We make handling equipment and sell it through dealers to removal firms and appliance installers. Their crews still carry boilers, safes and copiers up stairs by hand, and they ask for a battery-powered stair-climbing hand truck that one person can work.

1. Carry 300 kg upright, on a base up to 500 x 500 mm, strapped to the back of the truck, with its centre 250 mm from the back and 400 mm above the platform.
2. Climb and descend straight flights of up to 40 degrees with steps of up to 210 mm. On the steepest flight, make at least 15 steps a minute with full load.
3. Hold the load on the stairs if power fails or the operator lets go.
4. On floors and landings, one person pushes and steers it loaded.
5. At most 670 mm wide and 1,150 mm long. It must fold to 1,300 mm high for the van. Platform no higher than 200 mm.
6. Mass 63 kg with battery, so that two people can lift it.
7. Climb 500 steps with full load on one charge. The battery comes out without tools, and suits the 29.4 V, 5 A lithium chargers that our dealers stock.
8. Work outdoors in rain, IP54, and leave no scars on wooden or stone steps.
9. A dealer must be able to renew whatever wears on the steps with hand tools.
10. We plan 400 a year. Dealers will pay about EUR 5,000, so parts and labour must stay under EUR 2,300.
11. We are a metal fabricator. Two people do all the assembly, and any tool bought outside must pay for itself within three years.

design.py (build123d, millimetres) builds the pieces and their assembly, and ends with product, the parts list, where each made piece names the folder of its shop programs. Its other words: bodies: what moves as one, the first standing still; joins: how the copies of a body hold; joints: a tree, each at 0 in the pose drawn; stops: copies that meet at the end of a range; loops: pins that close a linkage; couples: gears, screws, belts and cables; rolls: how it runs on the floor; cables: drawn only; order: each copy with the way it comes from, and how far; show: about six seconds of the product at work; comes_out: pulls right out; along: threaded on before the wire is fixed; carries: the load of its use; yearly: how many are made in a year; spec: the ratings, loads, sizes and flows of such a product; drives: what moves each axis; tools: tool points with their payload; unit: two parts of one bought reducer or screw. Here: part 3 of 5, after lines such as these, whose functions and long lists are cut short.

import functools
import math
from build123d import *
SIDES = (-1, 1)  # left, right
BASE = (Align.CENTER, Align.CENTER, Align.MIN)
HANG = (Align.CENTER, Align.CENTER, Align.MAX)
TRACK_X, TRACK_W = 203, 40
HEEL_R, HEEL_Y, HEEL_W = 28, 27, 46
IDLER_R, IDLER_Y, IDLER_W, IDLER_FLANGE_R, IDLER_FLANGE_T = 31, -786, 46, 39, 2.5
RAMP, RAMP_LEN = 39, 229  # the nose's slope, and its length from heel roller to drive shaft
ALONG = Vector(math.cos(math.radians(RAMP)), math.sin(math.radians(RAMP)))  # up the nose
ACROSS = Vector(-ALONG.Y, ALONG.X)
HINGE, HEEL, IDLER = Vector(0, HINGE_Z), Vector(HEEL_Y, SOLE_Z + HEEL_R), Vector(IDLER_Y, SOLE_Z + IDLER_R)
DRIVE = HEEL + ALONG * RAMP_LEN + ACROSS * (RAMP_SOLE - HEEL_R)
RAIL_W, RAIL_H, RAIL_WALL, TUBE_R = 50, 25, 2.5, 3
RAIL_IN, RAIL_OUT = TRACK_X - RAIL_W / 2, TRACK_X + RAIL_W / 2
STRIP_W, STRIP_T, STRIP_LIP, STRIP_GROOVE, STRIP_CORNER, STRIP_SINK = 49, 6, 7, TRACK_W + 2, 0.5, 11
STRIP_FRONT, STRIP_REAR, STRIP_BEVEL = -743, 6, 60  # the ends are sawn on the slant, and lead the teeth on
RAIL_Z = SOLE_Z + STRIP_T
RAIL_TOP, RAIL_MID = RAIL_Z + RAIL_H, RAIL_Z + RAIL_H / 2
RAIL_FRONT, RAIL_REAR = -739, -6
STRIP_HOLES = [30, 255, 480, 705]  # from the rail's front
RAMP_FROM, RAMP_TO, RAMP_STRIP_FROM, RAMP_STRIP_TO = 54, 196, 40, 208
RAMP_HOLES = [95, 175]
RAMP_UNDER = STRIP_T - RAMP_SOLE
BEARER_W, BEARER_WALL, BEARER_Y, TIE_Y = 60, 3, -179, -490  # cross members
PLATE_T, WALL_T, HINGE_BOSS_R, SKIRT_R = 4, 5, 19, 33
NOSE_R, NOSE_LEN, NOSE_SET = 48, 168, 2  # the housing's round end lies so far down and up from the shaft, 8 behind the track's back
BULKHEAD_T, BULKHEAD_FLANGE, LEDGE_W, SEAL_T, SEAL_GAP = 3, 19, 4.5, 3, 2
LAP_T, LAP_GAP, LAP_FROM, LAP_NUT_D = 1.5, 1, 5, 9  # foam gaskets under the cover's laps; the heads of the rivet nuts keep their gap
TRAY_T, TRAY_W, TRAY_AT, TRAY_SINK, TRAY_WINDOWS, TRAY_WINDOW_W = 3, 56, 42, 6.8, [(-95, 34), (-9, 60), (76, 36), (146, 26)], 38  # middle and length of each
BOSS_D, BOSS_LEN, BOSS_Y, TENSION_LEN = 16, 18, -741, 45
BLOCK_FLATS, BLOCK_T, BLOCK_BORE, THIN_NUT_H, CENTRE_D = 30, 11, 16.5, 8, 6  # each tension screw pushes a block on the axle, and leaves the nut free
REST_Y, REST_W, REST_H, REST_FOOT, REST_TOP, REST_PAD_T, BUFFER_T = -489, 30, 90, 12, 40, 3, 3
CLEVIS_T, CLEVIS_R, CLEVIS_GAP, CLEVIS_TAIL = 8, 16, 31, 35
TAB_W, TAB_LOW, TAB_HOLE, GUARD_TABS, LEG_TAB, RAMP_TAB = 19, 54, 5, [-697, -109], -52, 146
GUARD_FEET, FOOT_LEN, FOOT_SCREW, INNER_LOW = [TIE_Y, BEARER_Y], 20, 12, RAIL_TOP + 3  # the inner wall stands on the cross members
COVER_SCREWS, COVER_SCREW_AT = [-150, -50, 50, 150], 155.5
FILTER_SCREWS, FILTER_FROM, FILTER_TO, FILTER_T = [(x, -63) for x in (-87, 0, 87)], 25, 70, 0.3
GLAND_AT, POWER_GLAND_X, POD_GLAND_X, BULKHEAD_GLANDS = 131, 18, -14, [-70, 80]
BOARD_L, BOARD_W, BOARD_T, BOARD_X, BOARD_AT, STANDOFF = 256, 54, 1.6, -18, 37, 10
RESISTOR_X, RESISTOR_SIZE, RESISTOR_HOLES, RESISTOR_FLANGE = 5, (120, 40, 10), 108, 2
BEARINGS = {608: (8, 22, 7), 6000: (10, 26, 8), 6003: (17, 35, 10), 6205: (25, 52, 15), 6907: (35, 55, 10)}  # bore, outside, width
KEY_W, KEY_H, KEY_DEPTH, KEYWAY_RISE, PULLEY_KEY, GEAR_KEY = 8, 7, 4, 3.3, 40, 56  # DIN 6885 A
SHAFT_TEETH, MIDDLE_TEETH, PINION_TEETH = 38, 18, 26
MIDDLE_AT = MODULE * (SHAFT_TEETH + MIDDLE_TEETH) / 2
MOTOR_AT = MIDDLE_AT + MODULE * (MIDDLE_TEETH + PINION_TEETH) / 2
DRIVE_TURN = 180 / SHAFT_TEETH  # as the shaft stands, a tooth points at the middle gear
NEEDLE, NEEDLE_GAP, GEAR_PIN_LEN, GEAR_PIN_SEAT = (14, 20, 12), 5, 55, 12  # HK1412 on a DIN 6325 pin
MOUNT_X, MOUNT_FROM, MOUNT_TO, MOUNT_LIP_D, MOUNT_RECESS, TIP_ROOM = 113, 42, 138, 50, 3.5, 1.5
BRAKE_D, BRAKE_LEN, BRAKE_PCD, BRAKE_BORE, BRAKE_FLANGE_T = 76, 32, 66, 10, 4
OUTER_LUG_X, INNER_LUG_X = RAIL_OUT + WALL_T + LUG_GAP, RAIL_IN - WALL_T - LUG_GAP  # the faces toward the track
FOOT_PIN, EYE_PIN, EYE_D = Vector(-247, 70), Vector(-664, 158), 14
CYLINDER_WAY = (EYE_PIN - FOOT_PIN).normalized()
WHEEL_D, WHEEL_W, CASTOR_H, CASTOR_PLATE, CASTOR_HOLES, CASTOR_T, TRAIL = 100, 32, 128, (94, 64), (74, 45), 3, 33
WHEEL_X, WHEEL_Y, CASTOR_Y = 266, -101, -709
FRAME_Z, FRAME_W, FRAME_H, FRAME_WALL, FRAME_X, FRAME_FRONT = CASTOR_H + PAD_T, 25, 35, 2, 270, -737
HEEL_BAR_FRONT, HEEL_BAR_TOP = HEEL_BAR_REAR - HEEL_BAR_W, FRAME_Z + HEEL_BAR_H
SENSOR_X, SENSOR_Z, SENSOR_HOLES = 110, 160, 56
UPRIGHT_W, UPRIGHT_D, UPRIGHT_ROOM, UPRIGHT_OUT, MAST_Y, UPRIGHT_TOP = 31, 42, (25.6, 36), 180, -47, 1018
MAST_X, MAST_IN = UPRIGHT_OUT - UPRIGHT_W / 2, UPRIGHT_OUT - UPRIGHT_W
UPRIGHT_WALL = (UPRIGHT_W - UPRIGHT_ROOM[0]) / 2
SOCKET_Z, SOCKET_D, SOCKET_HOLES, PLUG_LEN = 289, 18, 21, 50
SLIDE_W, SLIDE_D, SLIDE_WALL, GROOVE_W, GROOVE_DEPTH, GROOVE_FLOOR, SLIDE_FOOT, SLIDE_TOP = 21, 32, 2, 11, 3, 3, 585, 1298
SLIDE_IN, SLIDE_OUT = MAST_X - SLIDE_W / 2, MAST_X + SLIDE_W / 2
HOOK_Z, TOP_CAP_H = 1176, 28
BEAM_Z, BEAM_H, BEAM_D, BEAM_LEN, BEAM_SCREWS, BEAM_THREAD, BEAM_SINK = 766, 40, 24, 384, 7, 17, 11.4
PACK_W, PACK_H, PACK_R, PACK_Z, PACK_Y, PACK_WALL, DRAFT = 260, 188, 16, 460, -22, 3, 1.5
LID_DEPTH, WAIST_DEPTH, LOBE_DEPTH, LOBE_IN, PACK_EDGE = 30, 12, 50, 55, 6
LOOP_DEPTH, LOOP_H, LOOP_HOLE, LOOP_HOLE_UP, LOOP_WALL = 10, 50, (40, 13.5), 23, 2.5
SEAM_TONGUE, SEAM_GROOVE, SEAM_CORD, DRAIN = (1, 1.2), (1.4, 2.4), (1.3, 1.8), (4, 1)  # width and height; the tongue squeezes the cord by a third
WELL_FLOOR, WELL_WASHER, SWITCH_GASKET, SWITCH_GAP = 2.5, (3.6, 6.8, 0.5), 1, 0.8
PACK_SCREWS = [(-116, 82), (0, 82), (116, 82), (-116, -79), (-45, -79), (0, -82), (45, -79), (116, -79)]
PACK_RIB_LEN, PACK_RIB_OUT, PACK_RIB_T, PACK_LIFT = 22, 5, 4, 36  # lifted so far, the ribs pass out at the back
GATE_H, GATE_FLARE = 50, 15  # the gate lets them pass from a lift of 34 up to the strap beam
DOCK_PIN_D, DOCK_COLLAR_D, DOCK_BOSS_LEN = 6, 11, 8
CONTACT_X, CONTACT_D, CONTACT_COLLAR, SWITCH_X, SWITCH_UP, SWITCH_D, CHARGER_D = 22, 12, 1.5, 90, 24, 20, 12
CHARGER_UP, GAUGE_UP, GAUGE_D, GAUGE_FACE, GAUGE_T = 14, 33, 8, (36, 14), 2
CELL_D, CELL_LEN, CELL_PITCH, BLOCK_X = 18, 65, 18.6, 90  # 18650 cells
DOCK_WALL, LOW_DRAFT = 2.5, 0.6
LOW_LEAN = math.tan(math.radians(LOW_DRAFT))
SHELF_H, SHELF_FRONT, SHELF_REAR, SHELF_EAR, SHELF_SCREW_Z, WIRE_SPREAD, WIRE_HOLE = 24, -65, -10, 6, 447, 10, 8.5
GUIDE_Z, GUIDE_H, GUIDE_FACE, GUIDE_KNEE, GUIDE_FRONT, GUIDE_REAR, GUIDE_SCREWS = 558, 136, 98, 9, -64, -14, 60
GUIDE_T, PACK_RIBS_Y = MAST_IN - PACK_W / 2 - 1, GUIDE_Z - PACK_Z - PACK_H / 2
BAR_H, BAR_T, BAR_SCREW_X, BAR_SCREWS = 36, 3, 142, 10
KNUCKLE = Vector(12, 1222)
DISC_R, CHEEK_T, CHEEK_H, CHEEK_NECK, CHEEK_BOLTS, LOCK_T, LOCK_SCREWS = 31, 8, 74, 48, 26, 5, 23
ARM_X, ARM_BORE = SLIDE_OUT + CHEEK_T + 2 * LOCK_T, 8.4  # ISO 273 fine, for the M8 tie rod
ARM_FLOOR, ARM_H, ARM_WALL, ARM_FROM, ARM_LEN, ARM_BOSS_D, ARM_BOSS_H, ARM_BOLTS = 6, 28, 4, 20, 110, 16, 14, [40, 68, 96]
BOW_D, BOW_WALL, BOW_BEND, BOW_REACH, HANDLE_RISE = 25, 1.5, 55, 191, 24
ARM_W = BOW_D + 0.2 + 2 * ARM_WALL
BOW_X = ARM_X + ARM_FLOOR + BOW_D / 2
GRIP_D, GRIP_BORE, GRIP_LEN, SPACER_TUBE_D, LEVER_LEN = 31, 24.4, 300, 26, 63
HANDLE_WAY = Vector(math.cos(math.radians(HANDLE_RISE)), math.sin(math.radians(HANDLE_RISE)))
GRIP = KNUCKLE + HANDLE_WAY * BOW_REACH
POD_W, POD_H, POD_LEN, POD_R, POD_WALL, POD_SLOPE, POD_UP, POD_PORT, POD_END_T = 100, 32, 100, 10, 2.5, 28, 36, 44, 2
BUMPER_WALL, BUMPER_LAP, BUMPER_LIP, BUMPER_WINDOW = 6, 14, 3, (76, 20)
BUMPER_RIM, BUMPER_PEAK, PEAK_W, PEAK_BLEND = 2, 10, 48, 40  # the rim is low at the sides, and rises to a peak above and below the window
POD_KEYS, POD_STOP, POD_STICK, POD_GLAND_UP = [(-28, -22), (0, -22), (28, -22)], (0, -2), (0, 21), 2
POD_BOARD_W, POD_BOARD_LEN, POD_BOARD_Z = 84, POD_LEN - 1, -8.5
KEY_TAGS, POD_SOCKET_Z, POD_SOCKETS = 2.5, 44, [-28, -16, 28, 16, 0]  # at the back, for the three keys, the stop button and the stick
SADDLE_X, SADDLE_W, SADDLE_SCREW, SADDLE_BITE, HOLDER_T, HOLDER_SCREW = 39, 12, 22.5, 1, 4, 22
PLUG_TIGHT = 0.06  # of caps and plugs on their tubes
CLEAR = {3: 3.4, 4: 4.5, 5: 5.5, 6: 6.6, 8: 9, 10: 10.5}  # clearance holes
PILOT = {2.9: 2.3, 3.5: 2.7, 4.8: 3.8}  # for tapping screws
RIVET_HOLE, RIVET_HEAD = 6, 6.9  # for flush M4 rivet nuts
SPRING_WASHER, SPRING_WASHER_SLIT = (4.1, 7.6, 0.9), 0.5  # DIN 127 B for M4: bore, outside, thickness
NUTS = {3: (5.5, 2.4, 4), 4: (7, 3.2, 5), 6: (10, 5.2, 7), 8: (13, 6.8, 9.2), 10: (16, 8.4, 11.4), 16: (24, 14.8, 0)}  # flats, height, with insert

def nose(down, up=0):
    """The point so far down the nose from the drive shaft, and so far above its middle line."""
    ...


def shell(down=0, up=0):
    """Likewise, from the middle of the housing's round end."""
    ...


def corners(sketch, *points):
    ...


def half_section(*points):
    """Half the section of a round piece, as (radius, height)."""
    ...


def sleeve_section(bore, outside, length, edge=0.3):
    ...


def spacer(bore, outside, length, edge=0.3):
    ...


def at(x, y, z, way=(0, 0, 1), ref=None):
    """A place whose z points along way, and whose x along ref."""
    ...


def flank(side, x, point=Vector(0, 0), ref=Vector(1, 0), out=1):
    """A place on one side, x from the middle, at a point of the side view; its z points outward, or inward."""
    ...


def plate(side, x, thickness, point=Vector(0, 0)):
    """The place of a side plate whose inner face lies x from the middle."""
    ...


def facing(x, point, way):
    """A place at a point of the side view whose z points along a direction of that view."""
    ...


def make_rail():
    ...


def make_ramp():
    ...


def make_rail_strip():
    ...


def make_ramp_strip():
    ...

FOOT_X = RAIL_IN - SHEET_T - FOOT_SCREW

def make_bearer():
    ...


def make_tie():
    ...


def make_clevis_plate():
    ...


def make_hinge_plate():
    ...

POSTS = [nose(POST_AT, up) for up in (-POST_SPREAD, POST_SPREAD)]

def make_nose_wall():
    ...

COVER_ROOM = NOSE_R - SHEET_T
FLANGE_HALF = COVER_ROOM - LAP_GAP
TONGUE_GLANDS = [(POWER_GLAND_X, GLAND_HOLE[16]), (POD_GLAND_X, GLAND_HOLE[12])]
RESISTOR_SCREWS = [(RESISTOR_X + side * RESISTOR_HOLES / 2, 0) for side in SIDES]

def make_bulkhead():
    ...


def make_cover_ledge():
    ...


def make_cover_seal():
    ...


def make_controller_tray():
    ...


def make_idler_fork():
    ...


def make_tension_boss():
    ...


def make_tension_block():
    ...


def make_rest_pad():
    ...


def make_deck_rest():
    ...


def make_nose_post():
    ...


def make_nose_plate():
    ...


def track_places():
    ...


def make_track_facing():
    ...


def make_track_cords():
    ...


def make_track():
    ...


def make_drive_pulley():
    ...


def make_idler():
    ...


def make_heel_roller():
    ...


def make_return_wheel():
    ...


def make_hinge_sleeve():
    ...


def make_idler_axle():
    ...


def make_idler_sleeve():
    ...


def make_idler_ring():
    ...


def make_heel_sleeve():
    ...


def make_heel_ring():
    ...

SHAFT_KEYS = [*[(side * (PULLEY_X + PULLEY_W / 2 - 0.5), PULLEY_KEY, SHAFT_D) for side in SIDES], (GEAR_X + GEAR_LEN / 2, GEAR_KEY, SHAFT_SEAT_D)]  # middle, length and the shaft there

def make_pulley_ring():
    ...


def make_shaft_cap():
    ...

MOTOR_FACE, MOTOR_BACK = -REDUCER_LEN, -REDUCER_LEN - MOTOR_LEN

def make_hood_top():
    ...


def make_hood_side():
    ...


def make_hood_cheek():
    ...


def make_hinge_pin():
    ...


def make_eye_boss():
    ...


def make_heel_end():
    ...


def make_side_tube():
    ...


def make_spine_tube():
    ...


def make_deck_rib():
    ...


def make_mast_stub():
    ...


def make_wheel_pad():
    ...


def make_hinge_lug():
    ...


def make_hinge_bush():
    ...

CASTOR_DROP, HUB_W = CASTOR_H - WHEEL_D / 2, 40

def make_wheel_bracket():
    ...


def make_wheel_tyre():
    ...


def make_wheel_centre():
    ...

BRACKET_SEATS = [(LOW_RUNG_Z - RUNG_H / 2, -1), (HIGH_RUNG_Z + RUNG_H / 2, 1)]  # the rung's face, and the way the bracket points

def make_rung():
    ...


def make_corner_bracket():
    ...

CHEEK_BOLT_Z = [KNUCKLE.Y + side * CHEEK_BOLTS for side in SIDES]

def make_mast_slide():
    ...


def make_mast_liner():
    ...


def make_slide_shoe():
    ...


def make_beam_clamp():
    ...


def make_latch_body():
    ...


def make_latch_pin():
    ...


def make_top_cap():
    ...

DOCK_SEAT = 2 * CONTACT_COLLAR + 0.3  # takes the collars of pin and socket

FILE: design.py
def guide_body(inset):
    """The outside of a guide, or with the wall as inset its room; x runs from the upright toward the battery."""
    back = Plane((0, (GUIDE_FRONT + GUIDE_REAR) / 2, 0), x_dir=(0, 1, 0), z_dir=(1, 0, 0))
    slope = math.atan2(GUIDE_T - GUIDE_KNEE, (GUIDE_H - GUIDE_FACE) / 2)
    face, top = GUIDE_T - inset, GUIDE_FACE / 2 - inset * math.tan(slope / 2)
    with BuildPart(mode=Mode.PRIVATE) as body:
        with BuildSketch(back):
            RectangleRounded(GUIDE_REAR - GUIDE_FRONT - 2 * inset, GUIDE_H - 2 * inset, 3 - inset)
        extrude(amount=face, taper=LOW_DRAFT)
        for side in SIDES:
            split(bisect_by=Plane((face, 0, side * top), z_dir=(-math.cos(slope), 0, -side * math.sin(slope))))
        with BuildSketch(Plane.YZ.offset(GUIDE_T)):  # the groove for the battery's ribs, and their gate to the rear
            with Locations((PACK_Y, 0)):
                Rectangle(2 * (PACK_RIB_T + 0.4 + inset), 2 * GUIDE_H)
                if inset:
                    Rectangle(GUIDE_H, 2 * GUIDE_H, align=(Align.MIN, Align.CENTER))
                else:
                    Trapezoid(GATE_H + 2 * GATE_H * math.tan(math.radians(GATE_FLARE)), GATE_H, 90 - GATE_FLARE, rotation=90, align=(Align.CENTER, Align.MAX))
        extrude(amount=0.5 - PACK_RIB_OUT - inset, taper=1, mode=Mode.SUBTRACT)
    return body.part


def dock_guide_moulding():
    with BuildPart() as guide:  # open toward the upright
        with Locations(*[at(0, MAST_Y, side * GUIDE_SCREWS, (1, 0, 0)) for side in SIDES]):
            Cone(3.9, 4.1, GUIDE_T, align=BASE)
        add(guide_body(0), mode=Mode.INTERSECT)
        add(guide_body(0) - guide_body(DOCK_WALL))
        with Locations(*[at(0, MAST_Y, side * GUIDE_SCREWS, (-1, 0, 0)) for side in SIDES]):
            Hole(PILOT[3.5] / 2, 9.5)
    return guide.part


GUIDE_HOLES = [(MAST_IN - BAR_SCREW_X, GUIDE_FRONT, side * BAR_SCREWS) for side in SIDES]


def make_dock_guide():
    with BuildPart() as guide:
        add(dock_guide_moulding())
        with Locations(*[at(*point, (0, -1, 0)) for point in GUIDE_HOLES]):
            Hole(CLEAR[3] / 2, DOCK_WALL + 1)
    return guide.part


def make_dock_bar():
    with BuildPart() as bar:
        with BuildSketch():
            RectangleRounded(2 * MAST_IN - 0.6, BAR_H, 1)
            with GridLocations(2 * BAR_SCREW_X, 2 * BAR_SCREWS, 2, 2):
                Circle(CLEAR[3] / 2, mode=Mode.SUBTRACT)
        extrude(amount=BAR_T)
    return bar.part


def make_dock_pin():
    r, collar, end = DOCK_PIN_D / 2, DOCK_COLLAR_D / 2, -DOCK_BOSS_LEN - 7
    with BuildPart() as pin:  # 6 mm bullet contact; its collar takes the battery's push, and a nut on its M6 shank the pull
        revolve(half_section((0, 13), (2, 13), (r, 12), (r, CONTACT_COLLAR - DOCK_SEAT), (collar, CONTACT_COLLAR - DOCK_SEAT), (collar, -DOCK_SEAT), (r, -DOCK_SEAT), (r, end), (2.3, end), (2.3, end - 5), (0, end - 5)), Axis.Z)
    return pin.part


# ---------------------------------------------------------------- battery; each shell stands on the parting, z = 0, with y up
def tub(x0, x1, depth, inset):
    """A drafted block of the case's outline, with rounded edges, so far inside the case's skin."""
    with BuildPart(mode=Mode.PRIVATE) as block:
        with BuildSketch() as outline:
            with Locations(((x0 + x1) / 2, 0)):
                Rectangle(x1 - x0 - 2 * inset, PACK_H - 2 * inset)
            for corner in outline.vertices():
                fillet(corners(outline, corner.center()), (PACK_R if abs(corner.X) > PACK_W / 3 else PACK_EDGE + 3) - inset)
        extrude(amount=depth - inset, taper=DRAFT)
        fillet(block.edges().group_by(Axis.Z)[-1], PACK_EDGE - inset)
    return block.part


def carrying_loop(inset):
    top = PACK_H / 2
    with BuildPart(mode=Mode.PRIVATE) as loop:
        with BuildSketch() as outline:
            half = [(64, top - 8), (51, top + 9), (46, top + 38), (20, top + LOOP_H)]
            Polygon(*half, *[(-x, y) for x, y in half[::-1]], align=None)
            for (x, y), radius in zip(half[1:], (20, 22, 50)):
                fillet(corners(outline, (x, y), (-x, y)), radius)
            if inset:
                offset(amount=-inset, kind=Kind.INTERSECTION)
        extrude(amount=LOOP_DEPTH - inset, taper=DRAFT)
        for z in (0, LOOP_DEPTH):
            with BuildSketch(Plane.XY.offset(z)):
                with Locations((0, top + LOOP_HOLE_UP)):
                    Ellipse(*[r + inset + z / 10 for r in LOOP_HOLE])
        loft(mode=Mode.SUBTRACT)
        if inset:  # the pack's top wall runs on under the loop, whose hollow lies outside the seal
            split(bisect_by=Plane((0, top, 0), z_dir=(0, 1, -math.tan(math.radians(DRAFT)))))
    return loop.part


@functools.cache
def shell_body(lobed, inset):
    """The outside of a battery shell, or with the wall as inset its room."""
    with BuildPart(mode=Mode.PRIVATE) as body:
        if lobed:
            add(tub(-PACK_W / 2, -LOBE_IN, LOBE_DEPTH, inset))
            add(tub(LOBE_IN, PACK_W / 2, LOBE_DEPTH, inset))
            with BuildSketch():
                Rectangle(2 * LOBE_IN + 30, PACK_H - 2 * inset)
            extrude(amount=WAIST_DEPTH - inset, taper=DRAFT)
        else:
            add(tub(-PACK_W / 2, PACK_W / 2, LID_DEPTH, inset))
        add(carrying_loop(min(inset, LOOP_WALL)))
    return body.part


def shell_fittings():
    """The two ribs on each side that run in the dock's guide, and the two half holes for the contacts."""
    with BuildPart(mode=Mode.PRIVATE) as ribs:
        with BuildSketch():
            with Locations((0, PACK_RIBS_Y)):
                with GridLocations(PACK_W + PACK_RIB_OUT - 2, 2 * PACK_LIFT, 2, 2):
                    Rectangle(PACK_RIB_OUT + 2, PACK_RIB_LEN)
        extrude(amount=PACK_RIB_T, taper=DRAFT)
    with BuildPart(mode=Mode.PRIVATE) as holes:
        with Locations(*[at(side * CONTACT_X, -PACK_H / 2, 0, (0, 1, 0)) for side in SIDES]):
            Cylinder(CONTACT_D / 2, 4 * PACK_WALL)
    return ribs.part, holes.part


def seam(width, height, gaps=()):
    """A band along the middle of the shells' rim, from the parting up or down; gaps: (middle, length) of what is left out underneath."""
    with BuildPart(mode=Mode.PRIVATE) as band:
        with BuildSketch():
            for inset, mode in (((PACK_WALL - width) / 2, Mode.ADD), ((PACK_WALL + width) / 2, Mode.SUBTRACT)):
                RectangleRounded(PACK_W - 2 * inset, PACK_H - 2 * inset, PACK_R - inset, mode=mode)
            for x, length in gaps:
                with Locations((x, -PACK_H / 2)):
                    Rectangle(length, 4 * PACK_WALL, mode=Mode.SUBTRACT)
        extrude(amount=height)
    return band.part


def lid_grooves():
    """The cord's groove, and the drain between the contacts, which leads over the tongue and opens on the shelf."""
    with BuildPart(mode=Mode.PRIVATE) as grooves:
        add(seam(*SEAM_GROOVE))
        with Locations((0, PACK_WALL / 2 - PACK_H / 2)):
            Box(DRAIN[0], PACK_WALL + 1, DRAIN[1], align=BASE)
    return grooves.part


def make_battery_seal():
    with BuildPart() as cord:  # at its free height; it runs over the top from one contact's insulator to the other's
        add(seam(*SEAM_CORD, [(0, 2 * CONTACT_X + CONTACT_D)]))
    return cord.part


def make_battery_lid():
    ribs, holes = shell_fittings()
    with BuildPart() as lid:
        add(shell_body(False, 0))
        add(shell_body(False, PACK_WALL), mode=Mode.SUBTRACT)
        add(ribs)
        add(holes, mode=Mode.SUBTRACT)
        add(lid_grooves(), mode=Mode.SUBTRACT)
        with Locations(*PACK_SCREWS):  # screw wells
            Cone(5.3, 5.8, LID_DEPTH - 1, align=BASE)
        with Locations(*[(x, y, WELL_FLOOR) for x, y in PACK_SCREWS]):
            Cone(3.5, 4, LID_DEPTH - WELL_FLOOR, align=BASE, mode=Mode.SUBTRACT)
            Hole(3.8 / 2)
    return lid.part


SWITCH_WAY = (0, math.cos(math.radians(DRAFT)), math.sin(math.radians(DRAFT)))
SWITCH_PLACE, CHARGER_PLACE, GAUGE_PLACE = [at(side * SWITCH_X, PACK_H / 2 - up * math.tan(math.radians(DRAFT)), up, SWITCH_WAY, (1, 0, 0)) for side, up in ((1, SWITCH_UP), (-1, CHARGER_UP), (-1, GAUGE_UP))]
CASE_HOLES = [(SWITCH_PLACE, SWITCH_D), (CHARGER_PLACE, CHARGER_D), (GAUGE_PLACE, GAUGE_D)]


def battery_case_moulding():
    ribs, holes = shell_fittings()
    with BuildPart() as case:
        add(shell_body(True, 0))
        add(shell_body(True, PACK_WALL), mode=Mode.SUBTRACT)
        add(ribs)
        add(holes, mode=Mode.SUBTRACT)
        add(seam(SEAM_TONGUE[0], -SEAM_TONGUE[1], [(side * CONTACT_X, CONTACT_D + 0.4) for side in SIDES]))
        for x, y in PACK_SCREWS:  # screw bosses, cored down to the wall
            floor = (LOBE_DEPTH if abs(x) > LOBE_IN else WAIST_DEPTH) - PACK_WALL
            with Locations((x, y)):
                Cone(3.4, 3.4 + floor / 80, floor + 1, align=BASE)
                Cone(PILOT[3.5] / 2 + 0.06, PILOT[3.5] / 2 - 0.06, min(floor, 11), align=BASE, mode=Mode.SUBTRACT)
            if floor > 11:  # the tall ones from the outside too
                with Locations((x, y, 13)):
                    Cone(1.7, 2.3, LOBE_DEPTH - 13, align=BASE, mode=Mode.SUBTRACT)
    return case.part


def make_battery_case():
    with BuildPart() as case:
        add(battery_case_moulding())
        for place, d in CASE_HOLES:
            with Locations(place):
                Hole(d / 2, 2 * PACK_WALL)
    return case.part


def cell_block(count):
    cells = [((k % 3 - 1) * CELL_PITCH, (k // 3) * CELL_PITCH) for k in range(count)]
    with BuildPart() as block:  # cells between two holders, which cover the nickel strips
        with Locations(*[(x, y, 1.5) for x, y in cells]):
            Cylinder(CELL_D / 2, CELL_LEN, align=BASE)
        with BuildSketch(Plane.XY, Plane.XY.offset(CELL_LEN - 5)):
            with Locations((0, cells[-1][1] / 2)):
                RectangleRounded(3 * CELL_PITCH + 1, cells[-1][1] + CELL_PITCH + 1, 5)
        extrude(amount=8)
    return block.part


def make_large_cell_block():
    return cell_block(20)


def make_small_cell_block():
    return cell_block(15)


def make_protection_board():
    with BuildPart() as board:
        Box(70, 90, 4, align=BASE)
        with Locations((0, 12, 4)):
            Box(62, 50, 5, align=BASE)  # heat spreader over the switching transistors
        with Locations((0, -30, 4)):
            Box(22, 8, 16, align=BASE)  # blade fuse in its holder
    return board.part


def make_battery_contact():
    r = CONTACT_D / 2
    with BuildPart() as contact:  # 6 mm socket in an insulator; the shells' wall lies in its waist
        revolve(half_section((3, -CONTACT_COLLAR), (r + 1.5, -CONTACT_COLLAR), (r + 1.5, 0), (r, 0), (r, PACK_WALL + 0.3), (r + 1.5, PACK_WALL + 0.3), (r + 1.5, PACK_WALL + 2), (5, PACK_WALL + 2), (5, 17), (2.5, 17), (2.5, 22), (0, 22), (0, 14), (3, 14)), Axis.Z)
    return contact.part


def make_battery_switch():
    r, grip = SWITCH_D / 2, SWITCH_GAP + PACK_WALL + 0.05
    with BuildPart() as switch:  # its rocker lies under a rubber cap
        revolve(half_section((0, 6), (10, 6), (11.5, 4.5), (11.5, 0), (r, 0), (r, -grip), (r + 0.5, -grip), (r - 0.5, -8), (r - 0.5, -14), (0, -14)), Axis.Z)
        with GridLocations(7, 0, 2, 1):
            Box(0.8, 4.8, 21, align=HANG)
    return switch.part


def make_charge_socket():
    r = CHARGER_D / 2
    with BuildPart() as socket:  # under its rubber flap
        revolve(half_section((0, 0), (r, 0), (r, -PACK_WALL - 0.1), (r + 0.5, -PACK_WALL - 0.1), (r - 0.5, -6), (r - 0.5, -14), (0, -14)), Axis.Z)
        with BuildSketch():
            SlotOverall(34, 18)
        extrude(amount=3)
        with GridLocations(5, 0, 2, 1):
            Box(0.5, 2.5, 19, align=HANG)
    return socket.part


def make_charge_gauge():
    with BuildPart() as gauge:  # its foam back seals it on the case
        with BuildSketch():
            RectangleRounded(*GAUGE_FACE, 3)
        extrude(amount=GAUGE_T)
        with BuildSketch(Plane.XY.offset(GAUGE_T)):
            with GridLocations(6, 0, 5, 1):
                Rectangle(4, 7)  # five lit bars
        extrude(amount=-0.4, mode=Mode.SUBTRACT)
        Cylinder(GAUGE_D / 2 - 0.1, 6, align=HANG)
        with GridLocations(3, 0, 2, 1):
            Box(0.5, 1.5, 10, align=HANG)
    return gauge.part

# ---------------------------------------------------------------- handle
def make_handle_cheek():
    bolts = MAST_Y - KNUCKLE.X
    front, rear = bolts - SLIDE_D / 2, bolts + SLIDE_D / 2
    with BuildPart() as cheek:  # about the handle's hinge
        with BuildSketch() as outline:
            Circle(DISC_R)
            Polygon((front, -CHEEK_H / 2), (rear, -CHEEK_H / 2), (rear + 10, -CHEEK_NECK / 2), (0, -CHEEK_NECK / 2), (0, CHEEK_NECK / 2), (rear + 10, CHEEK_NECK / 2), (rear, CHEEK_H / 2), (front, CHEEK_H / 2), align=None)
            fillet(outline.vertices().filter_by_position(Axis.X, front, -DISC_R / 2), 6)
            Circle(8.2 / 2, mode=Mode.SUBTRACT)
            with GridLocations(0, 2 * LOCK_SCREWS, 1, 2):
                Circle(CLEAR[4] / 2, mode=Mode.SUBTRACT)
            with Locations((bolts, -CHEEK_BOLTS), (bolts, CHEEK_BOLTS)):
                Circle(CLEAR[6] / 2, mode=Mode.SUBTRACT)
        extrude(amount=CHEEK_T)
    return cheek.part


def make_locking_plate():
    with BuildPart() as part:  # its face teeth lie in those of its mate
        Cylinder(DISC_R, LOCK_T - 0.02, align=BASE)
        with BuildSketch(Plane.XY.offset(LOCK_T - 2)):
            with PolarLocations(DISC_R, 18):
                Rectangle(8, 5)
        extrude(amount=2, mode=Mode.SUBTRACT)
        Hole(8.2 / 2)
        with GridLocations(0, 2 * LOCK_SCREWS, 1, 2):
            Hole(4 / 2)
    return part.part


def arm_outline(throat=6):
    with BuildSketch(mode=Mode.PRIVATE) as outline:
        Circle(DISC_R)
        Rectangle(ARM_LEN, ARM_W, align=(Align.MIN, Align.CENTER))
        fillet(outline.vertices().filter_by_position(Axis.X, 0, DISC_R), throat)
    return outline.sketch


def handle_arm(bore):
    with BuildPart() as arm:  # about the handle's hinge, x toward the grip
        extrude(arm_outline(), amount=ARM_FLOOR)
        Cylinder(ARM_BOSS_D / 2, ARM_BOSS_H, align=BASE)
        with Locations(*[(ARM_FROM, side * (ARM_W - ARM_WALL) / 2) for side in SIDES]):
            Box(ARM_LEN - ARM_FROM, ARM_WALL, ARM_H, align=(Align.MIN, Align.CENTER, Align.MIN))
        Hole(bore / 2)
        with GridLocations(0, 2 * LOCK_SCREWS, 1, 2):
            Hole(CLEAR[4] / 2)
        with Locations(*[at(x, 0, ARM_FLOOR + BOW_D / 2, (0, 1, 0)) for x in ARM_BOLTS]):
            Hole(CLEAR[6] / 2)
    return arm.part


def make_left_handle_arm():
    return handle_arm(ARM_BORE)


def make_right_handle_arm():
    return handle_arm(8)  # M8: the tie rod is locked in it by a nut


def make_handle_bow():
    with BuildPart() as bow:  # y runs from the hinge toward the grip
        with BuildLine():
            FilletPolyline((-BOW_X, ARM_FROM), (-BOW_X, BOW_REACH), (BOW_X, BOW_REACH), (BOW_X, ARM_FROM), radius=BOW_BEND)
        with BuildSketch(Plane((-BOW_X, ARM_FROM, 0), z_dir=(0, 1, 0))):
            Circle(BOW_D / 2)
            Circle(BOW_D / 2 - BOW_WALL, mode=Mode.SUBTRACT)
        sweep()
        with Locations(*[(side * BOW_X, y) for side in SIDES for y in ARM_BOLTS]):
            Hole(CLEAR[6] / 2)
    return bow.part


def make_grip():
    with BuildPart() as grip:
        Cylinder(GRIP_D / 2, GRIP_LEN)
        Hole(GRIP_BORE / 2)
    return grip.part


def spacer_tube_section():
    with BuildSketch(mode=Mode.PRIVATE) as section:  # three webs hold the bore for the tie rod
        Circle(SPACER_TUBE_D / 2)
        Circle(SPACER_TUBE_D / 2 - 1.6, mode=Mode.SUBTRACT)
        with PolarLocations(8.5, 3):
            Rectangle(7, 1.6)
        Circle(5.9)
        Circle(8.6 / 2, mode=Mode.SUBTRACT)
    return section.sketch


def make_spacer_tube():
    with BuildPart() as tube:
        extrude(spacer_tube_section(), amount=SLIDE_OUT, both=True)
    return tube.part


def make_clamp_lever():
    with BuildPart() as lever:
        revolve(half_section((0, 0), (6.7, 0), (6.7, 6), (9, 6), (9.5, 22), (7.5, 25), (0, 25)), Axis.Z)
        for x, z, size in ((4, 20, (9, 13)), (LEVER_LEN, 30, (7, 9))):
            with BuildSketch(Plane((x, 0, z), x_dir=(0, 0, 1), z_dir=(1, 0, 0))):
                RectangleRounded(*size, 3)
        loft()
        Cylinder(8 / 2, 14, align=BASE, mode=Mode.SUBTRACT)
    return lever.part


# ---------------------------------------------------------------- pod; z runs along the case, y out of its key face
def pod_section():
    with BuildSketch(mode=Mode.PRIVATE) as section:
        RectangleRounded(POD_W, POD_H, POD_R)
        RectangleRounded(POD_W - 2 * POD_WALL, POD_H - 2 * POD_WALL, POD_R - POD_WALL, mode=Mode.SUBTRACT)
        for side in SIDES:
            with Locations((side * (POD_PORT + 1), 0)):
                RectangleRounded(7.6, 6.4, 2)  # screw ports
            with Locations((side * (POD_BOARD_W / 2 + 2.3), POD_BOARD_Z + BOARD_T / 2)):
                Rectangle(9, BOARD_T + 3.4)  # board guides
            with Locations((side * POD_PORT, 0)):
                Circle(PILOT[2.9] / 2, mode=Mode.SUBTRACT)
        with Locations((0, POD_BOARD_Z + BOARD_T / 2)):
            Rectangle(POD_BOARD_W + 0.4, BOARD_T + 0.3, mode=Mode.SUBTRACT)
    return section.sketch


def make_pod_case():
    with BuildPart() as case:
        extrude(pod_section(), amount=POD_LEN / 2, both=True)
        for d, places in ((12, [*POD_KEYS, POD_STOP]), (16, [POD_STICK])):  # M12 x 0.75, M16 x 1
            with Locations(*[at(x, POD_H / 2, z, (0, 1, 0)) for x, z in places]):
                Hole(d / 2, POD_WALL + 1)
        with Locations(*[at(0, -POD_H / 2, side * HOLDER_SCREW, (0, -1, 0)) for side in SIDES]):
            Hole(PILOT[3.5] / 2, POD_WALL + 1)
    return case.part


def pod_end(cable):
    with BuildPart() as end:
        with BuildSketch():
            RectangleRounded(POD_W, POD_H, POD_R)
            with GridLocations(2 * POD_PORT, 0, 2, 1):
                Circle(3.2 / 2, mode=Mode.SUBTRACT)
            if cable:
                with Locations((0, POD_GLAND_UP)):
                    Circle(8 / 2, mode=Mode.SUBTRACT)  # M8 x 0.75 for the gland
        extrude(amount=POD_END_T)
    return end.part


def make_pod_front():
    return pod_end(True)


def make_pod_back():
    return pod_end(False)


def make_pod_bumper():
    with BuildPart() as bumper:  # z = 0 lies on the end plate
        with BuildSketch(Plane.XY.offset(-BUMPER_LAP - POD_END_T)):
            RectangleRounded(POD_W + 2 * BUMPER_WALL, POD_H + 2 * BUMPER_WALL, POD_R + BUMPER_WALL)
        extrude(amount=BUMPER_LAP + POD_END_T + BUMPER_LIP + BUMPER_PEAK + 1)
        with BuildSketch(Plane.XZ) as peak:
            half = [(POD_W / 2 + BUMPER_WALL + 1, -POD_LEN), (POD_W / 2 + BUMPER_WALL + 1, BUMPER_LIP + BUMPER_RIM), (PEAK_W / 2, BUMPER_LIP + BUMPER_PEAK)]
            Polygon(*half, *[(-x, z) for x, z in half[::-1]], align=None)
            fillet(peak.vertices().group_by(Axis.Y)[-1], PEAK_BLEND)
        extrude(amount=POD_H, both=True, mode=Mode.INTERSECT)
        fillet([edge for edge in bumper.edges() if edge.bounding_box().min.Z > 0 and edge.bounding_box().size.Y < POD_H + 2 * BUMPER_WALL - 1], 2.5)
        with BuildSketch():
            RectangleRounded(POD_W, POD_H, POD_R)
        extrude(amount=-BUMPER_LAP - POD_END_T, mode=Mode.SUBTRACT)
        with BuildSketch(Plane.XY.offset(BUMPER_LIP)):
            RectangleRounded(POD_W, POD_H, POD_R)
        extrude(amount=BUMPER_PEAK, mode=Mode.SUBTRACT)
        with BuildSketch():
            RectangleRounded(*BUMPER_WINDOW, 3)
            with GridLocations(2 * POD_PORT, 0, 2, 1):
                Circle(3 / 2)
        extrude(amount=BUMPER_LIP, mode=Mode.SUBTRACT)
    return bumper.part


def make_pod_board():
    with BuildPart() as board:
        with BuildSketch():
            RectangleRounded(POD_BOARD_W, POD_BOARD_LEN, 1)
        extrude(amount=BOARD_T)
    return board.part


def make_pod_holder():
    top = POD_UP - POD_H / 2
    with BuildPart() as holder:  # about the grip, which runs along x
        with BuildSketch(Plane.XY.offset(top)):
            RectangleRounded(2 * SADDLE_X + SADDLE_W, 2 * SADDLE_SCREW + 11, 4)
        extrude(amount=-HOLDER_T)
        with BuildSketch():
            with GridLocations(2 * SADDLE_X, 0, 2, 1):
                RectangleRounded(SADDLE_W, 2 * SADDLE_SCREW + 11, 4)
        extrude(amount=top)
        Cylinder(GRIP_D / 2 - SADDLE_BITE, POD_W, rotation=(0, 90, 0), mode=Mode.SUBTRACT)
        with GridLocations(2 * SADDLE_X, 2 * SADDLE_SCREW, 2, 2):
            Hole(PILOT[3.5] / 2, 14)
        with GridLocations(0, 2 * HOLDER_SCREW, 1, 2):
            Hole(4 / 2)
    return holder.part


def make_pod_strap():
    with BuildPart() as strap:
        with BuildSketch(Plane.YZ):
            Circle(GRIP_D / 2 + 3.5)
            Rectangle(2 * SADDLE_SCREW + 11, 10)
            Rectangle(POD_W, GRIP_D, align=(Align.CENTER, Align.MIN), mode=Mode.SUBTRACT)
            Circle(GRIP_D / 2 - SADDLE_BITE, mode=Mode.SUBTRACT)
        extrude(amount=SADDLE_W / 2, both=True)
        with GridLocations(0, 2 * SADDLE_SCREW, 1, 2):
            Hole(4 / 2)
    return strap.part


def make_pod_key(tags=4):
    with BuildPart() as key:  # two tags for its contact, and two for the lamp in its cap
        revolve(half_section((0, 6), (4, 6), (6, 4.5), (6, 2.5), (8, 2), (8, 0), (6, 0), (6, -10), (0, -10)), Axis.Z)
        with GridLocations(KEY_TAGS, 0, tags, 1):
            Box(0.5, 2, 13, align=HANG)
    return key.part


def make_stop_button():
    return make_pod_key(2)


def make_thumb_stick():
    with BuildPart() as stick:
        revolve(half_section((0, 13), (5, 13), (7, 11.5), (7, 9.5), (4, 8), (6, 5), (10.5, 2.5), (10.5, 0), (8, 0), (8, -12), (0, -12)), Axis.Z)
    return stick.part


# ---------------------------------------------------------------- standard parts
def shank(d, length):
    return [(d / 2, 0), (d / 2, 0.6 - length), (d / 2 - 0.6, -length), (0, -length)]


def hex_socket(flats, top):
    with BuildSketch(Plane.XY.offset(top), mode=Mode.PRIVATE) as socket:
        RegularPolygon(flats / 2, 6, major_radius=False)
    return socket.sketch


def make_cap_screw(d, length):
    head, flats = {4: (7, 3), 6: (10, 5), 8: (13, 6), 10: (16, 8)}[d]
    with BuildPart() as screw:
        revolve(half_section((0, d), (head / 2 - d / 10, d), (head / 2, 0.9 * d), (head / 2, 0), *shank(d, length)), Axis.Z)
        extrude(hex_socket(flats, d), amount=-0.55 * d, mode=Mode.SUBTRACT)
    return screw.part


def dome(head, height, d, length, point=None):
    """Half the section of a screw with a domed head."""
    with BuildSketch(Plane.XZ, mode=Mode.PRIVATE) as section:
        with BuildLine():
            RadiusArc((0.25 * head, height), (head / 2, 0.2 * height), 0.55 * head)
            Polyline((head / 2, 0.2 * height), (head / 2, 0), *(point or shank(d, length)), (0, height), (0.25 * head, height))
        make_face()
    return section.sketch


def make_button_screw(d, length):
    head, flats = {3: (5.7, 2), 4: (7.6, 2.5), 5: (9.5, 3), 6: (10.5, 4), 8: (14, 5)}[d]
    with BuildPart() as screw:
        revolve(dome(head, 0.55 * d, d, length), Axis.Z)
        extrude(hex_socket(flats, 0.55 * d), amount=-0.35 * d, mode=Mode.SUBTRACT)
    return screw.part


def make_tapping_screw(d, length):
    with BuildPart() as screw:
        revolve(dome(1.9 * d, 0.83 * d, d, length, [(d / 2, 0), (d / 2, 0.8 * d - length), (0.1 * d, -length), (0, -length)]), Axis.Z)
        with BuildSketch(Plane.XY.offset(0.83 * d)):
            Rectangle(0.9 * d, 0.2 * d)
            Rectangle(0.2 * d, 0.9 * d)
        extrude(amount=-0.4 * d, mode=Mode.SUBTRACT)
    return screw.part


def make_countersunk_screw(d, length):
    with BuildPart() as screw:
        revolve(half_section((0, 0), (1.12 * d, 0), (d / 2, -0.62 * d), *shank(d, length)[1:]), Axis.Z)
        extrude(hex_socket({3: 2, 4: 2.5, 5: 3, 6: 4, 8: 5}[d], 0), amount=-0.4 * d, mode=Mode.SUBTRACT)
    return screw.part


def make_hexagon_bolt(d, length):
    with BuildPart() as bolt:
        extrude(hex_socket(NUTS[d][0], 0), amount=0.66 * d)
        revolve(half_section((0, 0), *shank(d, length)), Axis.Z)
    return bolt.part


def make_set_screw(d, length):
    with BuildPart() as screw:
        revolve(half_section((0, 0), *shank(d, length)), Axis.Z)
        extrude(hex_socket(d / 2, 0), amount=-0.6 * d, mode=Mode.SUBTRACT)
    return screw.part


def make_tie_rod(length):
    with BuildPart() as rod:
        revolve(half_section((0, 0), *shank(8, length)), Axis.Z)
    return rod.part


def make_nut(d, kind="plain"):
    flats, height, with_insert = NUTS[d]
    with BuildPart() as nut:
        extrude(hex_socket(flats, 0), amount={"dome": 6.4, "thin": THIN_NUT_H}.get(kind, height))
        if kind == "lock":
            Cylinder(0.47 * flats, with_insert, align=BASE)
        if kind == "dome":
            Cylinder(6.15, 9.8, align=BASE)
            with Locations((0, 0, 9.8)):
                Sphere(6.15, 0, 90, align=BASE)
        Hole(d / 2, 11 if kind == "dome" else None)
    return nut.part


def make_rivet_nut():
    with BuildPart() as nut:  # as set, with its head let in flush; the fold behind the wall is left out
        revolve(half_section((2.35, 0), (RIVET_HEAD / 2, 0), (RIVET_HOLE / 2, (RIVET_HOLE - RIVET_HEAD) / 2), (RIVET_HOLE / 2, -8.7), (2, -8.7), (2, -4.2), (2.35, -4.2)), Axis.Z)
    return nut.part


def make_lap_nut():
    head, r = LAP_NUT_D / 2, RIVET_HOLE / 2
    with BuildPart() as nut:  # a flat-headed rivet nut; its fold is left out too
        revolve(half_section((2.35, LAP_GAP), (head, LAP_GAP), (head, 0), (r, 0), (r, -10), (2, -10), (2, -4.5), (2.35, -4.5)), Axis.Z)
    return nut.part


def make_washer(bore, outside, thickness):
    with BuildPart() as washer:
        Cylinder(outside / 2, thickness, align=BASE)
        Hole(bore / 2)
    return washer.part


def make_spring_washer():
    bore, outside, thickness = SPRING_WASHER
    with BuildPart() as washer:  # pressed flat
        add(make_washer(bore, outside, thickness))
        Box(outside, SPRING_WASHER_SLIT, thickness, align=(Align.MIN, Align.CENTER, Align.MIN), mode=Mode.SUBTRACT)
    return washer.part


def make_e_clip():
    with BuildPart() as clip:
        with BuildSketch():
            Circle(23 / 2)
            Circle(12 / 2, mode=Mode.SUBTRACT)
            Polygon((0, -5.2), (12, -7), (12, 7), (0, 5.2), align=None, mode=Mode.SUBTRACT)
        extrude(amount=1.3)
    return clip.part


def make_bearing_ring(size, outer):
    bore, outside, width = BEARINGS[size]
    between = bore + 0.32 * (outside - bore)
    with BuildPart() as ring:
        revolve(sleeve_section(between + 0.5, outside, width) if outer else sleeve_section(bore, between, width), Axis.Z)
    return ring.part


def make_pinion_bearing(outer):
    bore, outside, width = BEARINGS[6907]
    pitch, ball = (bore + outside) / 2, 5.5
    with BuildPart() as ring:  # the balls are one ring with the inner race
        revolve(sleeve_section(pitch + 0.6 * ball, outside, width) if outer else sleeve_section(bore, pitch - 0.6 * ball, width), Axis.Z)
        with Locations((0, 0, width / 2)):
            Torus(pitch / 2, ball / 2 + 0.03 * outer, mode=Mode.SUBTRACT if outer else Mode.ADD)
    return ring.part


def make_needle_bearing():
    return spacer(NEEDLE[0] + 0.03, *NEEDLE[1:])


def make_dowel(d, length):
    with BuildPart() as dowel:
        Cylinder(d / 2, length, align=BASE)
        chamfer(dowel.edges().filter_by(GeomType.CIRCLE), d / 12)
    return dowel.part


def make_parallel_key(length):
    with BuildPart() as key:
        with BuildSketch():
            SlotOverall(length, KEY_W)
        extrude(amount=KEY_H)
    return key.part


def make_eye_bolt(d, length, collar, ring):
    with BuildPart() as bolt:
        revolve(half_section((0, 0.75 * d), (collar / 2 - 2, 0.75 * d), (collar / 2, 2), (collar / 2, 0), *shank(d, length)), Axis.Z)
        with Locations(at(0, 0, ring / 2 + 1, (0, 1, 0))):
            Torus((ring - 0.9 * d) / 2, 0.45 * d)
    return bolt.part


def make_grease_nipple():
    with BuildPart() as nipple:
        extrude(hex_socket(7, 0), amount=3)
        revolve(half_section((0, 10), (2.2, 10), (3.2, 8), (2.2, 6), (2.2, 0), *shank(6, 5.5)), Axis.Z)
    return nipple.part


def make_hole_plug():
    with BuildPart() as plug:
        revolve(half_section((0, 1.2), (6, 1.2), (7.7, 0.5), (7.7, 0), (6, 0), (6, -UPRIGHT_WALL), (6.35, -UPRIGHT_WALL), (5.7, -4.4), (5, -4.4), (5, 0), (0, 0)), Axis.Z)
    return plug.part


def tube_plug(head, shank):
    with BuildPart() as plug:  # the ribs of its hollow shank are left out
        extrude(head, amount=2.5)
        chamfer(plug.edges().group_by(Axis.Z)[-1], 1)
        extrude(shank, amount=-11)
        extrude(offset(shank, -1.2, mode=Mode.PRIVATE), amount=-11, mode=Mode.SUBTRACT)
    return plug.part


def make_frame_plug():
    inner = 2 * FRAME_WALL - PLUG_TIGHT
    return tube_plug(RectangleRounded(FRAME_W, FRAME_H, TUBE_R + FRAME_WALL / 2), RectangleRounded(FRAME_W - inner, FRAME_H - inner, TUBE_R - FRAME_WALL / 2))


def make_bow_plug():
    return tube_plug(Circle(BOW_D / 2), Circle(BOW_D / 2 - BOW_WALL + PLUG_TIGHT / 2))


def make_wire_bush():
    with BuildPart() as bush:
        revolve(half_section((2.1, 1), (3.9, 1), (3.9, 0), (3, 0), (3, -UPRIGHT_WALL), (3.35, -UPRIGHT_WALL), (2.8, -4.4), (2.1, -4.4)), Axis.Z)
    return bush.part


def make_standoff():
    with BuildPart() as standoff:
        extrude(hex_socket(5.5, 0), amount=STANDOFF)
        Hole(3 / 2)
    return standoff.part


def make_gland(d, cable):
    flats = d + 3
    with BuildPart() as gland:
        extrude(hex_socket(flats, 0), amount=d / 4)
        revolve(half_section((0, 1.3 * d), (0.35 * flats, 1.3 * d), (0.48 * flats, d), (0.48 * flats, 0), (d / 2, 0), (d / 2, -d / 2 - 2), (0, -d / 2 - 2)), Axis.Z)
        Hole(cable / 2)
    return gland.part


def make_gland_nut(d):
    with BuildPart() as nut:
        extrude(hex_socket(d + 5, 0), amount=4.5)
        Hole(d / 2)
    return nut.part


def make_power_socket():
    with BuildPart() as socket:
        with BuildSketch():
            RectangleRounded(SOCKET_HOLES + 7, SOCKET_HOLES + 7, 3)
            with GridLocations(SOCKET_HOLES, SOCKET_HOLES, 2, 2):
                Circle(3.2 / 2, mode=Mode.SUBTRACT)
        extrude(amount=3)
        Cylinder(20 / 2, 16, align=BASE)
        Cylinder(SOCKET_D / 2, 10, align=HANG)
        with Locations((0, 0, 16)):
            Hole(15 / 2, 10)
    return socket.part


def make_power_plug():
    with BuildPart() as plug:  # z = 0 lies under the socket's flange; the ring screws on
        revolve(half_section((0, 6.5), (7.4, 6.5), (7.4, 16), (10, 16), (10, 7), (12.5, 7), (12.5, 21), (10, 22), (10, 38), (8, 40), (8, 43), (9.5, 43), (9.5, PLUG_LEN), (5, PLUG_LEN), (5, 30), (0, 30)), Axis.Z)
    return plug.part


# ---------------------------------------------------------------- places
X, Y, Z = Vector(1, 0, 0), Vector(0, 1, 0), Vector(0, 0, 1)
UPHILL, OFF_NOSE = Vector(0, ALONG.X, ALONG.Y), Vector(0, ACROSS.X, ACROSS.Y)
MOTOR, MIDDLE, KEYED = nose(MOTOR_AT), nose(MIDDLE_AT), ALONG.rotate(Axis.Z, DRIVE_TURN)
GEARMOTOR = flank(1, MOUNT_X, MOTOR, ALONG)
OUTPUT = GEARMOTOR * Rot(0, 0, 180 / PINION_TEETH)
BRAKE = GEARMOTOR * at(0, 0, MOTOR_BACK - BRAKE_FLANGE_T, -Z, X)
BULKHEAD = facing(0, shell(NOSE_LEN), ALONG)
COVER = facing(0, shell(), ACROSS)
BOARD_Z = COVER_ROOM - TRAY_T - STANDOFF
CONTROLLER = COVER * at(BOARD_X, -BOARD_AT, BOARD_Z, -Z, X)
CLEATS = [DRIVE + place.position.rotate(Axis.Z, RAMP) for place in track_places()[::2]]
POCKET_WAY = min((cleat - HINGE for cleat in CLEATS), key=lambda ray: ray.length)  # a pocket of each return wheel lies on the nearest cleat
CYLINDER = facing(0, FOOT_PIN, CYLINDER_WAY)
CASTOR = Pos(0, CASTOR_Y, CASTOR_H)
REAR_WHEELS = [Pos(side * WHEEL_X, WHEEL_Y, CASTOR_H) for side in SIDES]
PADS = [*[place * Rot(0, 0, 90) for place in REAR_WHEELS], CASTOR]
AXLES = [*[place * at(0, 0, -CASTOR_DROP, X) for place in REAR_WHEELS], CASTOR * at(0, TRAIL, -CASTOR_DROP, X)]
SENSOR = at(SENSOR_X, HEEL_BAR_FRONT, SENSOR_Z, -Y, X)
LID = at(0, PACK_Y, PACK_Z + PACK_H / 2, -Y, X)
CASE = at(0, PACK_Y, PACK_Z + PACK_H / 2, Y, -X)
BLOCKS = [CASE * at(side * BLOCK_X, -3 * CELL_PITCH - 2, LOBE_DEPTH - PACK_WALL, -Z, -X) for side in SIDES]
PROTECTION = CASE * at(0, 0, WAIST_DEPTH - PACK_WALL, -Z, -X)
BOW = facing(0, KNUCKLE, Vector(-HANDLE_WAY.Y, HANDLE_WAY.X))
HOLDER = Pos(0, GRIP.X, GRIP.Y) * Rot(-POD_SLOPE, 0, 0)
POD = HOLDER * at(0, 0, POD_UP, Y, -X)
POD_ENDS = [POD * at(0, 0, side * POD_LEN / 2, Z * side, X * side) for side in SIDES]
POD_BOARD = POD * at(0, POD_BOARD_Z, 0, Y, -X)
ROD_END = ARM_X + ARM_BOSS_H + 1.6  # over the washer
ROD_LEN = 2 * (ROD_END + 11.4)
SHELF_NUT_X = MAST_IN - DOCK_WALL - (SHELF_SCREW_Z - PACK_Z + SHELF_H + 4) * LOW_LEAN  # on the drafted walls
BAR_NUT_Y = GUIDE_FRONT + DOCK_WALL + (MAST_IN - BAR_SCREW_X + 3) * LOW_LEAN
REST_Z = FRAME_Z - BUFFER_T - REST_H / 2


def mast(side, x, z, y=0, out=1, ref=Vector(1, 0)):
    """A place on a side face of the mast."""
    return flank(side, x, Vector(MAST_Y + y, z), ref, out)


def column(side, z):
    return at(side * MAST_X, MAST_Y, z, Z, X * side)


def both_faces(side, half, point):
    """The places on the inner and outer face of something 2 half wide on a track's middle plane, pointing away from it."""
    return [flank(side, TRACK_X + out * half, point, out=out) for out in SIDES]


def bracket_place(side, z, way):
    return at(side * MAST_IN, MAST_Y, z, Y * (side * way), X * -side)


if __name__ == "__main__":
    rail, ramp, rail_strip, ramp_strip = make_rail(), make_ramp(), make_rail_strip(), make_ramp_strip()
    clevis_plate, hinge_plate, nose_wall, idler_fork = make_clevis_plate(), make_hinge_plate(), make_nose_wall(), make_idler_fork()
    tension_boss, rest_pad, deck_rest, nose_post, nose_plate = make_tension_boss(), make_rest_pad(), make_deck_rest(), make_nose_post(), make_nose_plate()
    track, drive_pulley, idler, heel_roller, tension_block = make_track(), make_drive_pulley(), make_idler(), make_heel_roller(), make_tension_block()
    return_wheel, hinge_sleeve, lap_nut = make_return_wheel(), make_hinge_sleeve(), make_lap_nut()
    idler_axle, idler_sleeve, idler_ring, heel_sleeve, heel_ring = make_idler_axle(), make_idler_sleeve(), make_idler_ring(), make_heel_sleeve(), make_heel_ring()
    needle_bearing, pulley_ring, shaft_cap, spring_washer = make_needle_bearing(), make_pulley_ring(), make_shaft_cap(), make_spring_washer()
    hood_top, hood_side, hood_cheek = make_hood_top(), make_hood_side(), make_hood_cheek()
    heel_end, side_tube, spine_tube, deck_rib, mast_stub = make_heel_end(), make_side_tube(), make_spine_tube(), make_deck_rib(), make_mast_stub()
    wheel_pad, hinge_lug, hinge_bush, eye_boss = make_wheel_pad(), make_hinge_lug(), make_hinge_bush(), make_eye_boss()
    wheel_bracket, wheel_tyre, wheel_centre = make_wheel_bracket(), make_wheel_tyre(), make_wheel_centre()
    rung, corner_bracket, mast_slide, mast_liner, slide_shoe = make_rung(), make_corner_bracket(), make_mast_slide(), make_mast_liner(), make_slide_shoe()
    beam_clamp, latch_body, latch_pin, top_cap, dock_guide = make_beam_clamp(), make_latch_body(), make_latch_pin(), make_top_cap(), make_dock_guide()
    dock_pin, battery_contact, handle_cheek, locking_plate = make_dock_pin(), make_battery_contact(), make_handle_cheek(), make_locking_plate()
    pod_bumper, pod_strap, pod_key = make_pod_bumper(), make_pod_strap(), make_pod_key()
    cap_screw, button_screw, tapping_screw, countersunk_screw, hexagon_bolt, set_screw, nut, washer, bearing_ring, parallel_key, eye_bolt, gland, gland_nut = map(functools.cache, (
        make_cap_screw, make_button_screw, make_tapping_screw, make_countersunk_screw, make_hexagon_bolt, make_set_screw, make_nut, make_washer, make_bearing_ring, make_parallel_key, make_eye_bolt, make_gland, make_gland_nut))
    hinge_pin, e_clip, grease_nipple, hole_plug, wire_bush, standoff = make_hinge_pin(), make_e_clip(), make_grease_nipple(), make_hole_plug(), make_wire_bush(), make_standoff()
    frame_plug, bow_plug, rivet_nut, track_facing, track_cords = make_frame_plug(), make_bow_plug(), make_rivet_nut(), make_track_facing(), make_track_cords()
    cover_ledge, cover_seal = make_cover_ledge(), make_cover_seal()

    rail_soles = [at(side * TRACK_X, RAIL_FRONT + y, RAIL_Z, -Z) for side in SIDES for y in STRIP_HOLES]
    ramp_soles = [facing(side * TRACK_X, nose(down, RAMP_UNDER), -ACROSS) for side in SIDES for down in RAMP_HOLES]
    guard_seats = [flank(side, RAIL_OUT, Vector(y, RAIL_MID)) for side in SIDES for y in GUARD_TABS]
    foot_seats = [Pos(side * FOOT_X, y, RAIL_TOP) for side in SIDES for y in GUARD_FEET]
    hood_seats = [flank(side, RAIL_OUT, point) for side in SIDES for point in (Vector(LEG_TAB, RAIL_MID), nose(RAMP_TAB, RAMP_UNDER + RAIL_H / 2))]
    sensor_seats = [SENSOR * Pos(side * SENSOR_HOLES / 2, 0) for side in SIDES]
    fork_out = RAIL_W / 2 + PLATE_T
    bosses = [at(side * (TRACK_X + out * (fork_out + BOSS_D / 2)), BOSS_Y, IDLER.Y, Y) for side in SIDES for out in SIDES]
    idler_seats = [place * at(0, 0, 0, -Z) for side in SIDES for place in both_faces(side, IDLER_W / 2, IDLER)]
    heel_seats = [place * at(0, 0, 0, -Z) for side in SIDES for place in both_faces(side, HEEL_W / 2, HEEL)]
    lap_seats = [facing(x, shell(COVER_SCREW_AT, side * FLANGE_HALF), ACROSS * side) for side in SIDES for x in COVER_SCREWS]
    resistor_seats = [BULKHEAD * Pos(x, y, BULKHEAD_T + RESISTOR_FLANGE) for x, y in RESISTOR_SCREWS]
    filter_seats = [COVER * Pos(x, y, FILTER_T - COVER_ROOM) for x, y in FILTER_SCREWS]
    lug_faces = [flank(side, x, HINGE, out=out) for side in SIDES for x, out in ((INNER_LUG_X, -1), (OUTER_LUG_X, 1))]
    brackets = [bracket_place(side, z, way) for side in SIDES for z, way in BRACKET_SEATS]
    clamps = [at(side * MAST_X, MAST_Y, BEAM_Z, Z * side, X * side) for side in SIDES]
    arm_bolts = [BOW * Pos(side * BOW_X, y) for side in SIDES for y in ARM_BOLTS]
    slide_bolts = [(side, z) for side in SIDES for z in (HOOK_Z, *CHEEK_BOLT_Z)]
    tongue_glands = [COVER * Pos(x, -GLAND_AT, FLANGE_HALF) for x, d in TONGUE_GLANDS]
    small_glands = [tongue_glands[1], *[BULKHEAD * at(x, 0, 0, -Z) for x in BULKHEAD_GLANDS]]
    key_seats = [flank(1, x, DRIVE, KEYED) * at(d / 2 - KEY_DEPTH, 0, 0, X, Z) for x, length, d in SHAFT_KEYS]

    assembly = Compound(children=[
        *[at(side * TRACK_X, RAIL_FRONT, RAIL_MID, Y, -X) * rail for side in SIDES],  # Rail
        *[at(side * TRACK_X, *tuple(nose(RAMP_TO, RAMP_UNDER + RAIL_H / 2))[:2], UPHILL, -X) * ramp for side in SIDES],  # Ramp
        flank(1, 0, Vector(BEARER_Y, RAIL_MID)) * make_bearer(),  # Bearer-1
        flank(1, 0, Vector(TIE_Y, RAIL_MID)) * make_tie(),  # Tie-1
        *[plate(side, CLEVIS_GAP / 2, CLEVIS_T, FOOT_PIN) * clevis_plate for side in SIDES],  # Clevis plate
        *[plate(side, RAIL_IN - WALL_T, WALL_T) * nose_wall for side in SIDES],  # Nose wall
        *[flank(side, RAIL_IN, HINGE) * hinge_sleeve for side in SIDES],  # Hinge sleeve
        BULKHEAD * make_bulkhead(),  # Bulkhead-1
        *[flank(side, RAIL_IN - 2 * WALL_T, shell(), ALONG) * cover_ledge for side in SIDES],  # Cover ledge

        COVER * Pos(0, 0, COVER_ROOM - TRAY_T) * make_controller_tray(),  # Controller tray-1
        *[flank(side, RAIL_IN, point) * nose_post for side in SIDES for point in POSTS],  # Nose post
        *[plate(side, x, PLATE_T, IDLER) * idler_fork for side in SIDES for x in (RAIL_IN - PLATE_T, RAIL_OUT)],  # Idler fork
        *[place * Pos(0, 0, -BOSS_LEN) * tension_boss for place in bosses],  # Tension boss
        *[flank(side, RAIL_OUT, Vector(REST_Y, RAIL_MID)) * rest_pad for side in SIDES],  # Rest pad
        *[flank(side, RAIL_OUT + REST_PAD_T, Vector(REST_Y, REST_Z), Vector(side, 0)) * deck_rest for side in SIDES],  # Deck rest
        *[Pos(side * (FRAME_X - FRAME_W / 2), REST_Y, FRAME_Z - BUFFER_T) * washer(2, 20, BUFFER_T) for side in SIDES],  # Buffer
        *[at(side * TRACK_X, STRIP_FRONT, RAIL_Z, -Z, Y) * rail_strip for side in SIDES],  # Rail strip
        *[at(side * TRACK_X, *tuple(nose(RAMP_STRIP_TO, RAMP_UNDER))[:2], -OFF_NOSE, UPHILL) * ramp_strip for side in SIDES],  # Ramp strip
        *[place * rivet_nut for place in rail_soles],  # Rail nut
        *[place * rivet_nut for place in ramp_soles],  # Ramp nut
        *[place * Pos(0, 0, STRIP_T - 1.02) * countersunk_screw(4, 16) for place in (*rail_soles, *ramp_soles)],  # Strip screw

        *[flank(side, TRACK_X - HEEL_W / 2, HEEL) * heel_roller for side in SIDES],  # Heel roller
        *[place * bearing_ring(6000, True) for place in heel_seats],  # Heel bearing outer
        *[place * bearing_ring(6000, False) for place in heel_seats],  # Heel bearing inner
        *[flank(side, TRACK_X - HEEL_W / 2 + BEARINGS[6000][2], HEEL) * heel_sleeve for side in SIDES],  # Heel sleeve
        *[place * heel_ring for side in SIDES for place in both_faces(side, HEEL_W / 2, HEEL)],  # Heel ring
        *[flank(side, RAIL_OUT + WALL_T, HEEL) * washer(10.5, 20, 2) for side in SIDES],  # Heel washer
        *[flank(side, RAIL_OUT + WALL_T + 2, HEEL) * cap_screw(10, 80) for side in SIDES],  # Heel bolt
        *[flank(side, RAIL_IN - WALL_T, HEEL, out=-1) * nut(10, "lock") for side in SIDES],  # Heel nut
        *[flank(side, TRACK_X - IDLER_W / 2, IDLER) * idler for side in SIDES],  # Idler
        *[place * bearing_ring(6003, True) for place in idler_seats],  # Idler bearing outer
        *[place * bearing_ring(6003, False) for place in idler_seats],  # Idler bearing inner
        *[flank(side, TRACK_X - IDLER_W / 2 + BEARINGS[6003][2], IDLER) * idler_sleeve for side in SIDES],  # Idler sleeve
        *[place * idler_ring for side in SIDES for place in both_faces(side, IDLER_W / 2, IDLER)],  # Idler ring
        *[flank(side, TRACK_X, IDLER, out=-1) * idler_axle for side in SIDES],  # Idler axle
        *[place * Rot(0, 0, 30) * tension_block for side in SIDES for place in both_faces(side, fork_out, IDLER)],  # Tension block
        *[place * nut(16, "thin") for side in SIDES for place in both_faces(side, fork_out + BLOCK_T, IDLER)],  # Axle nut
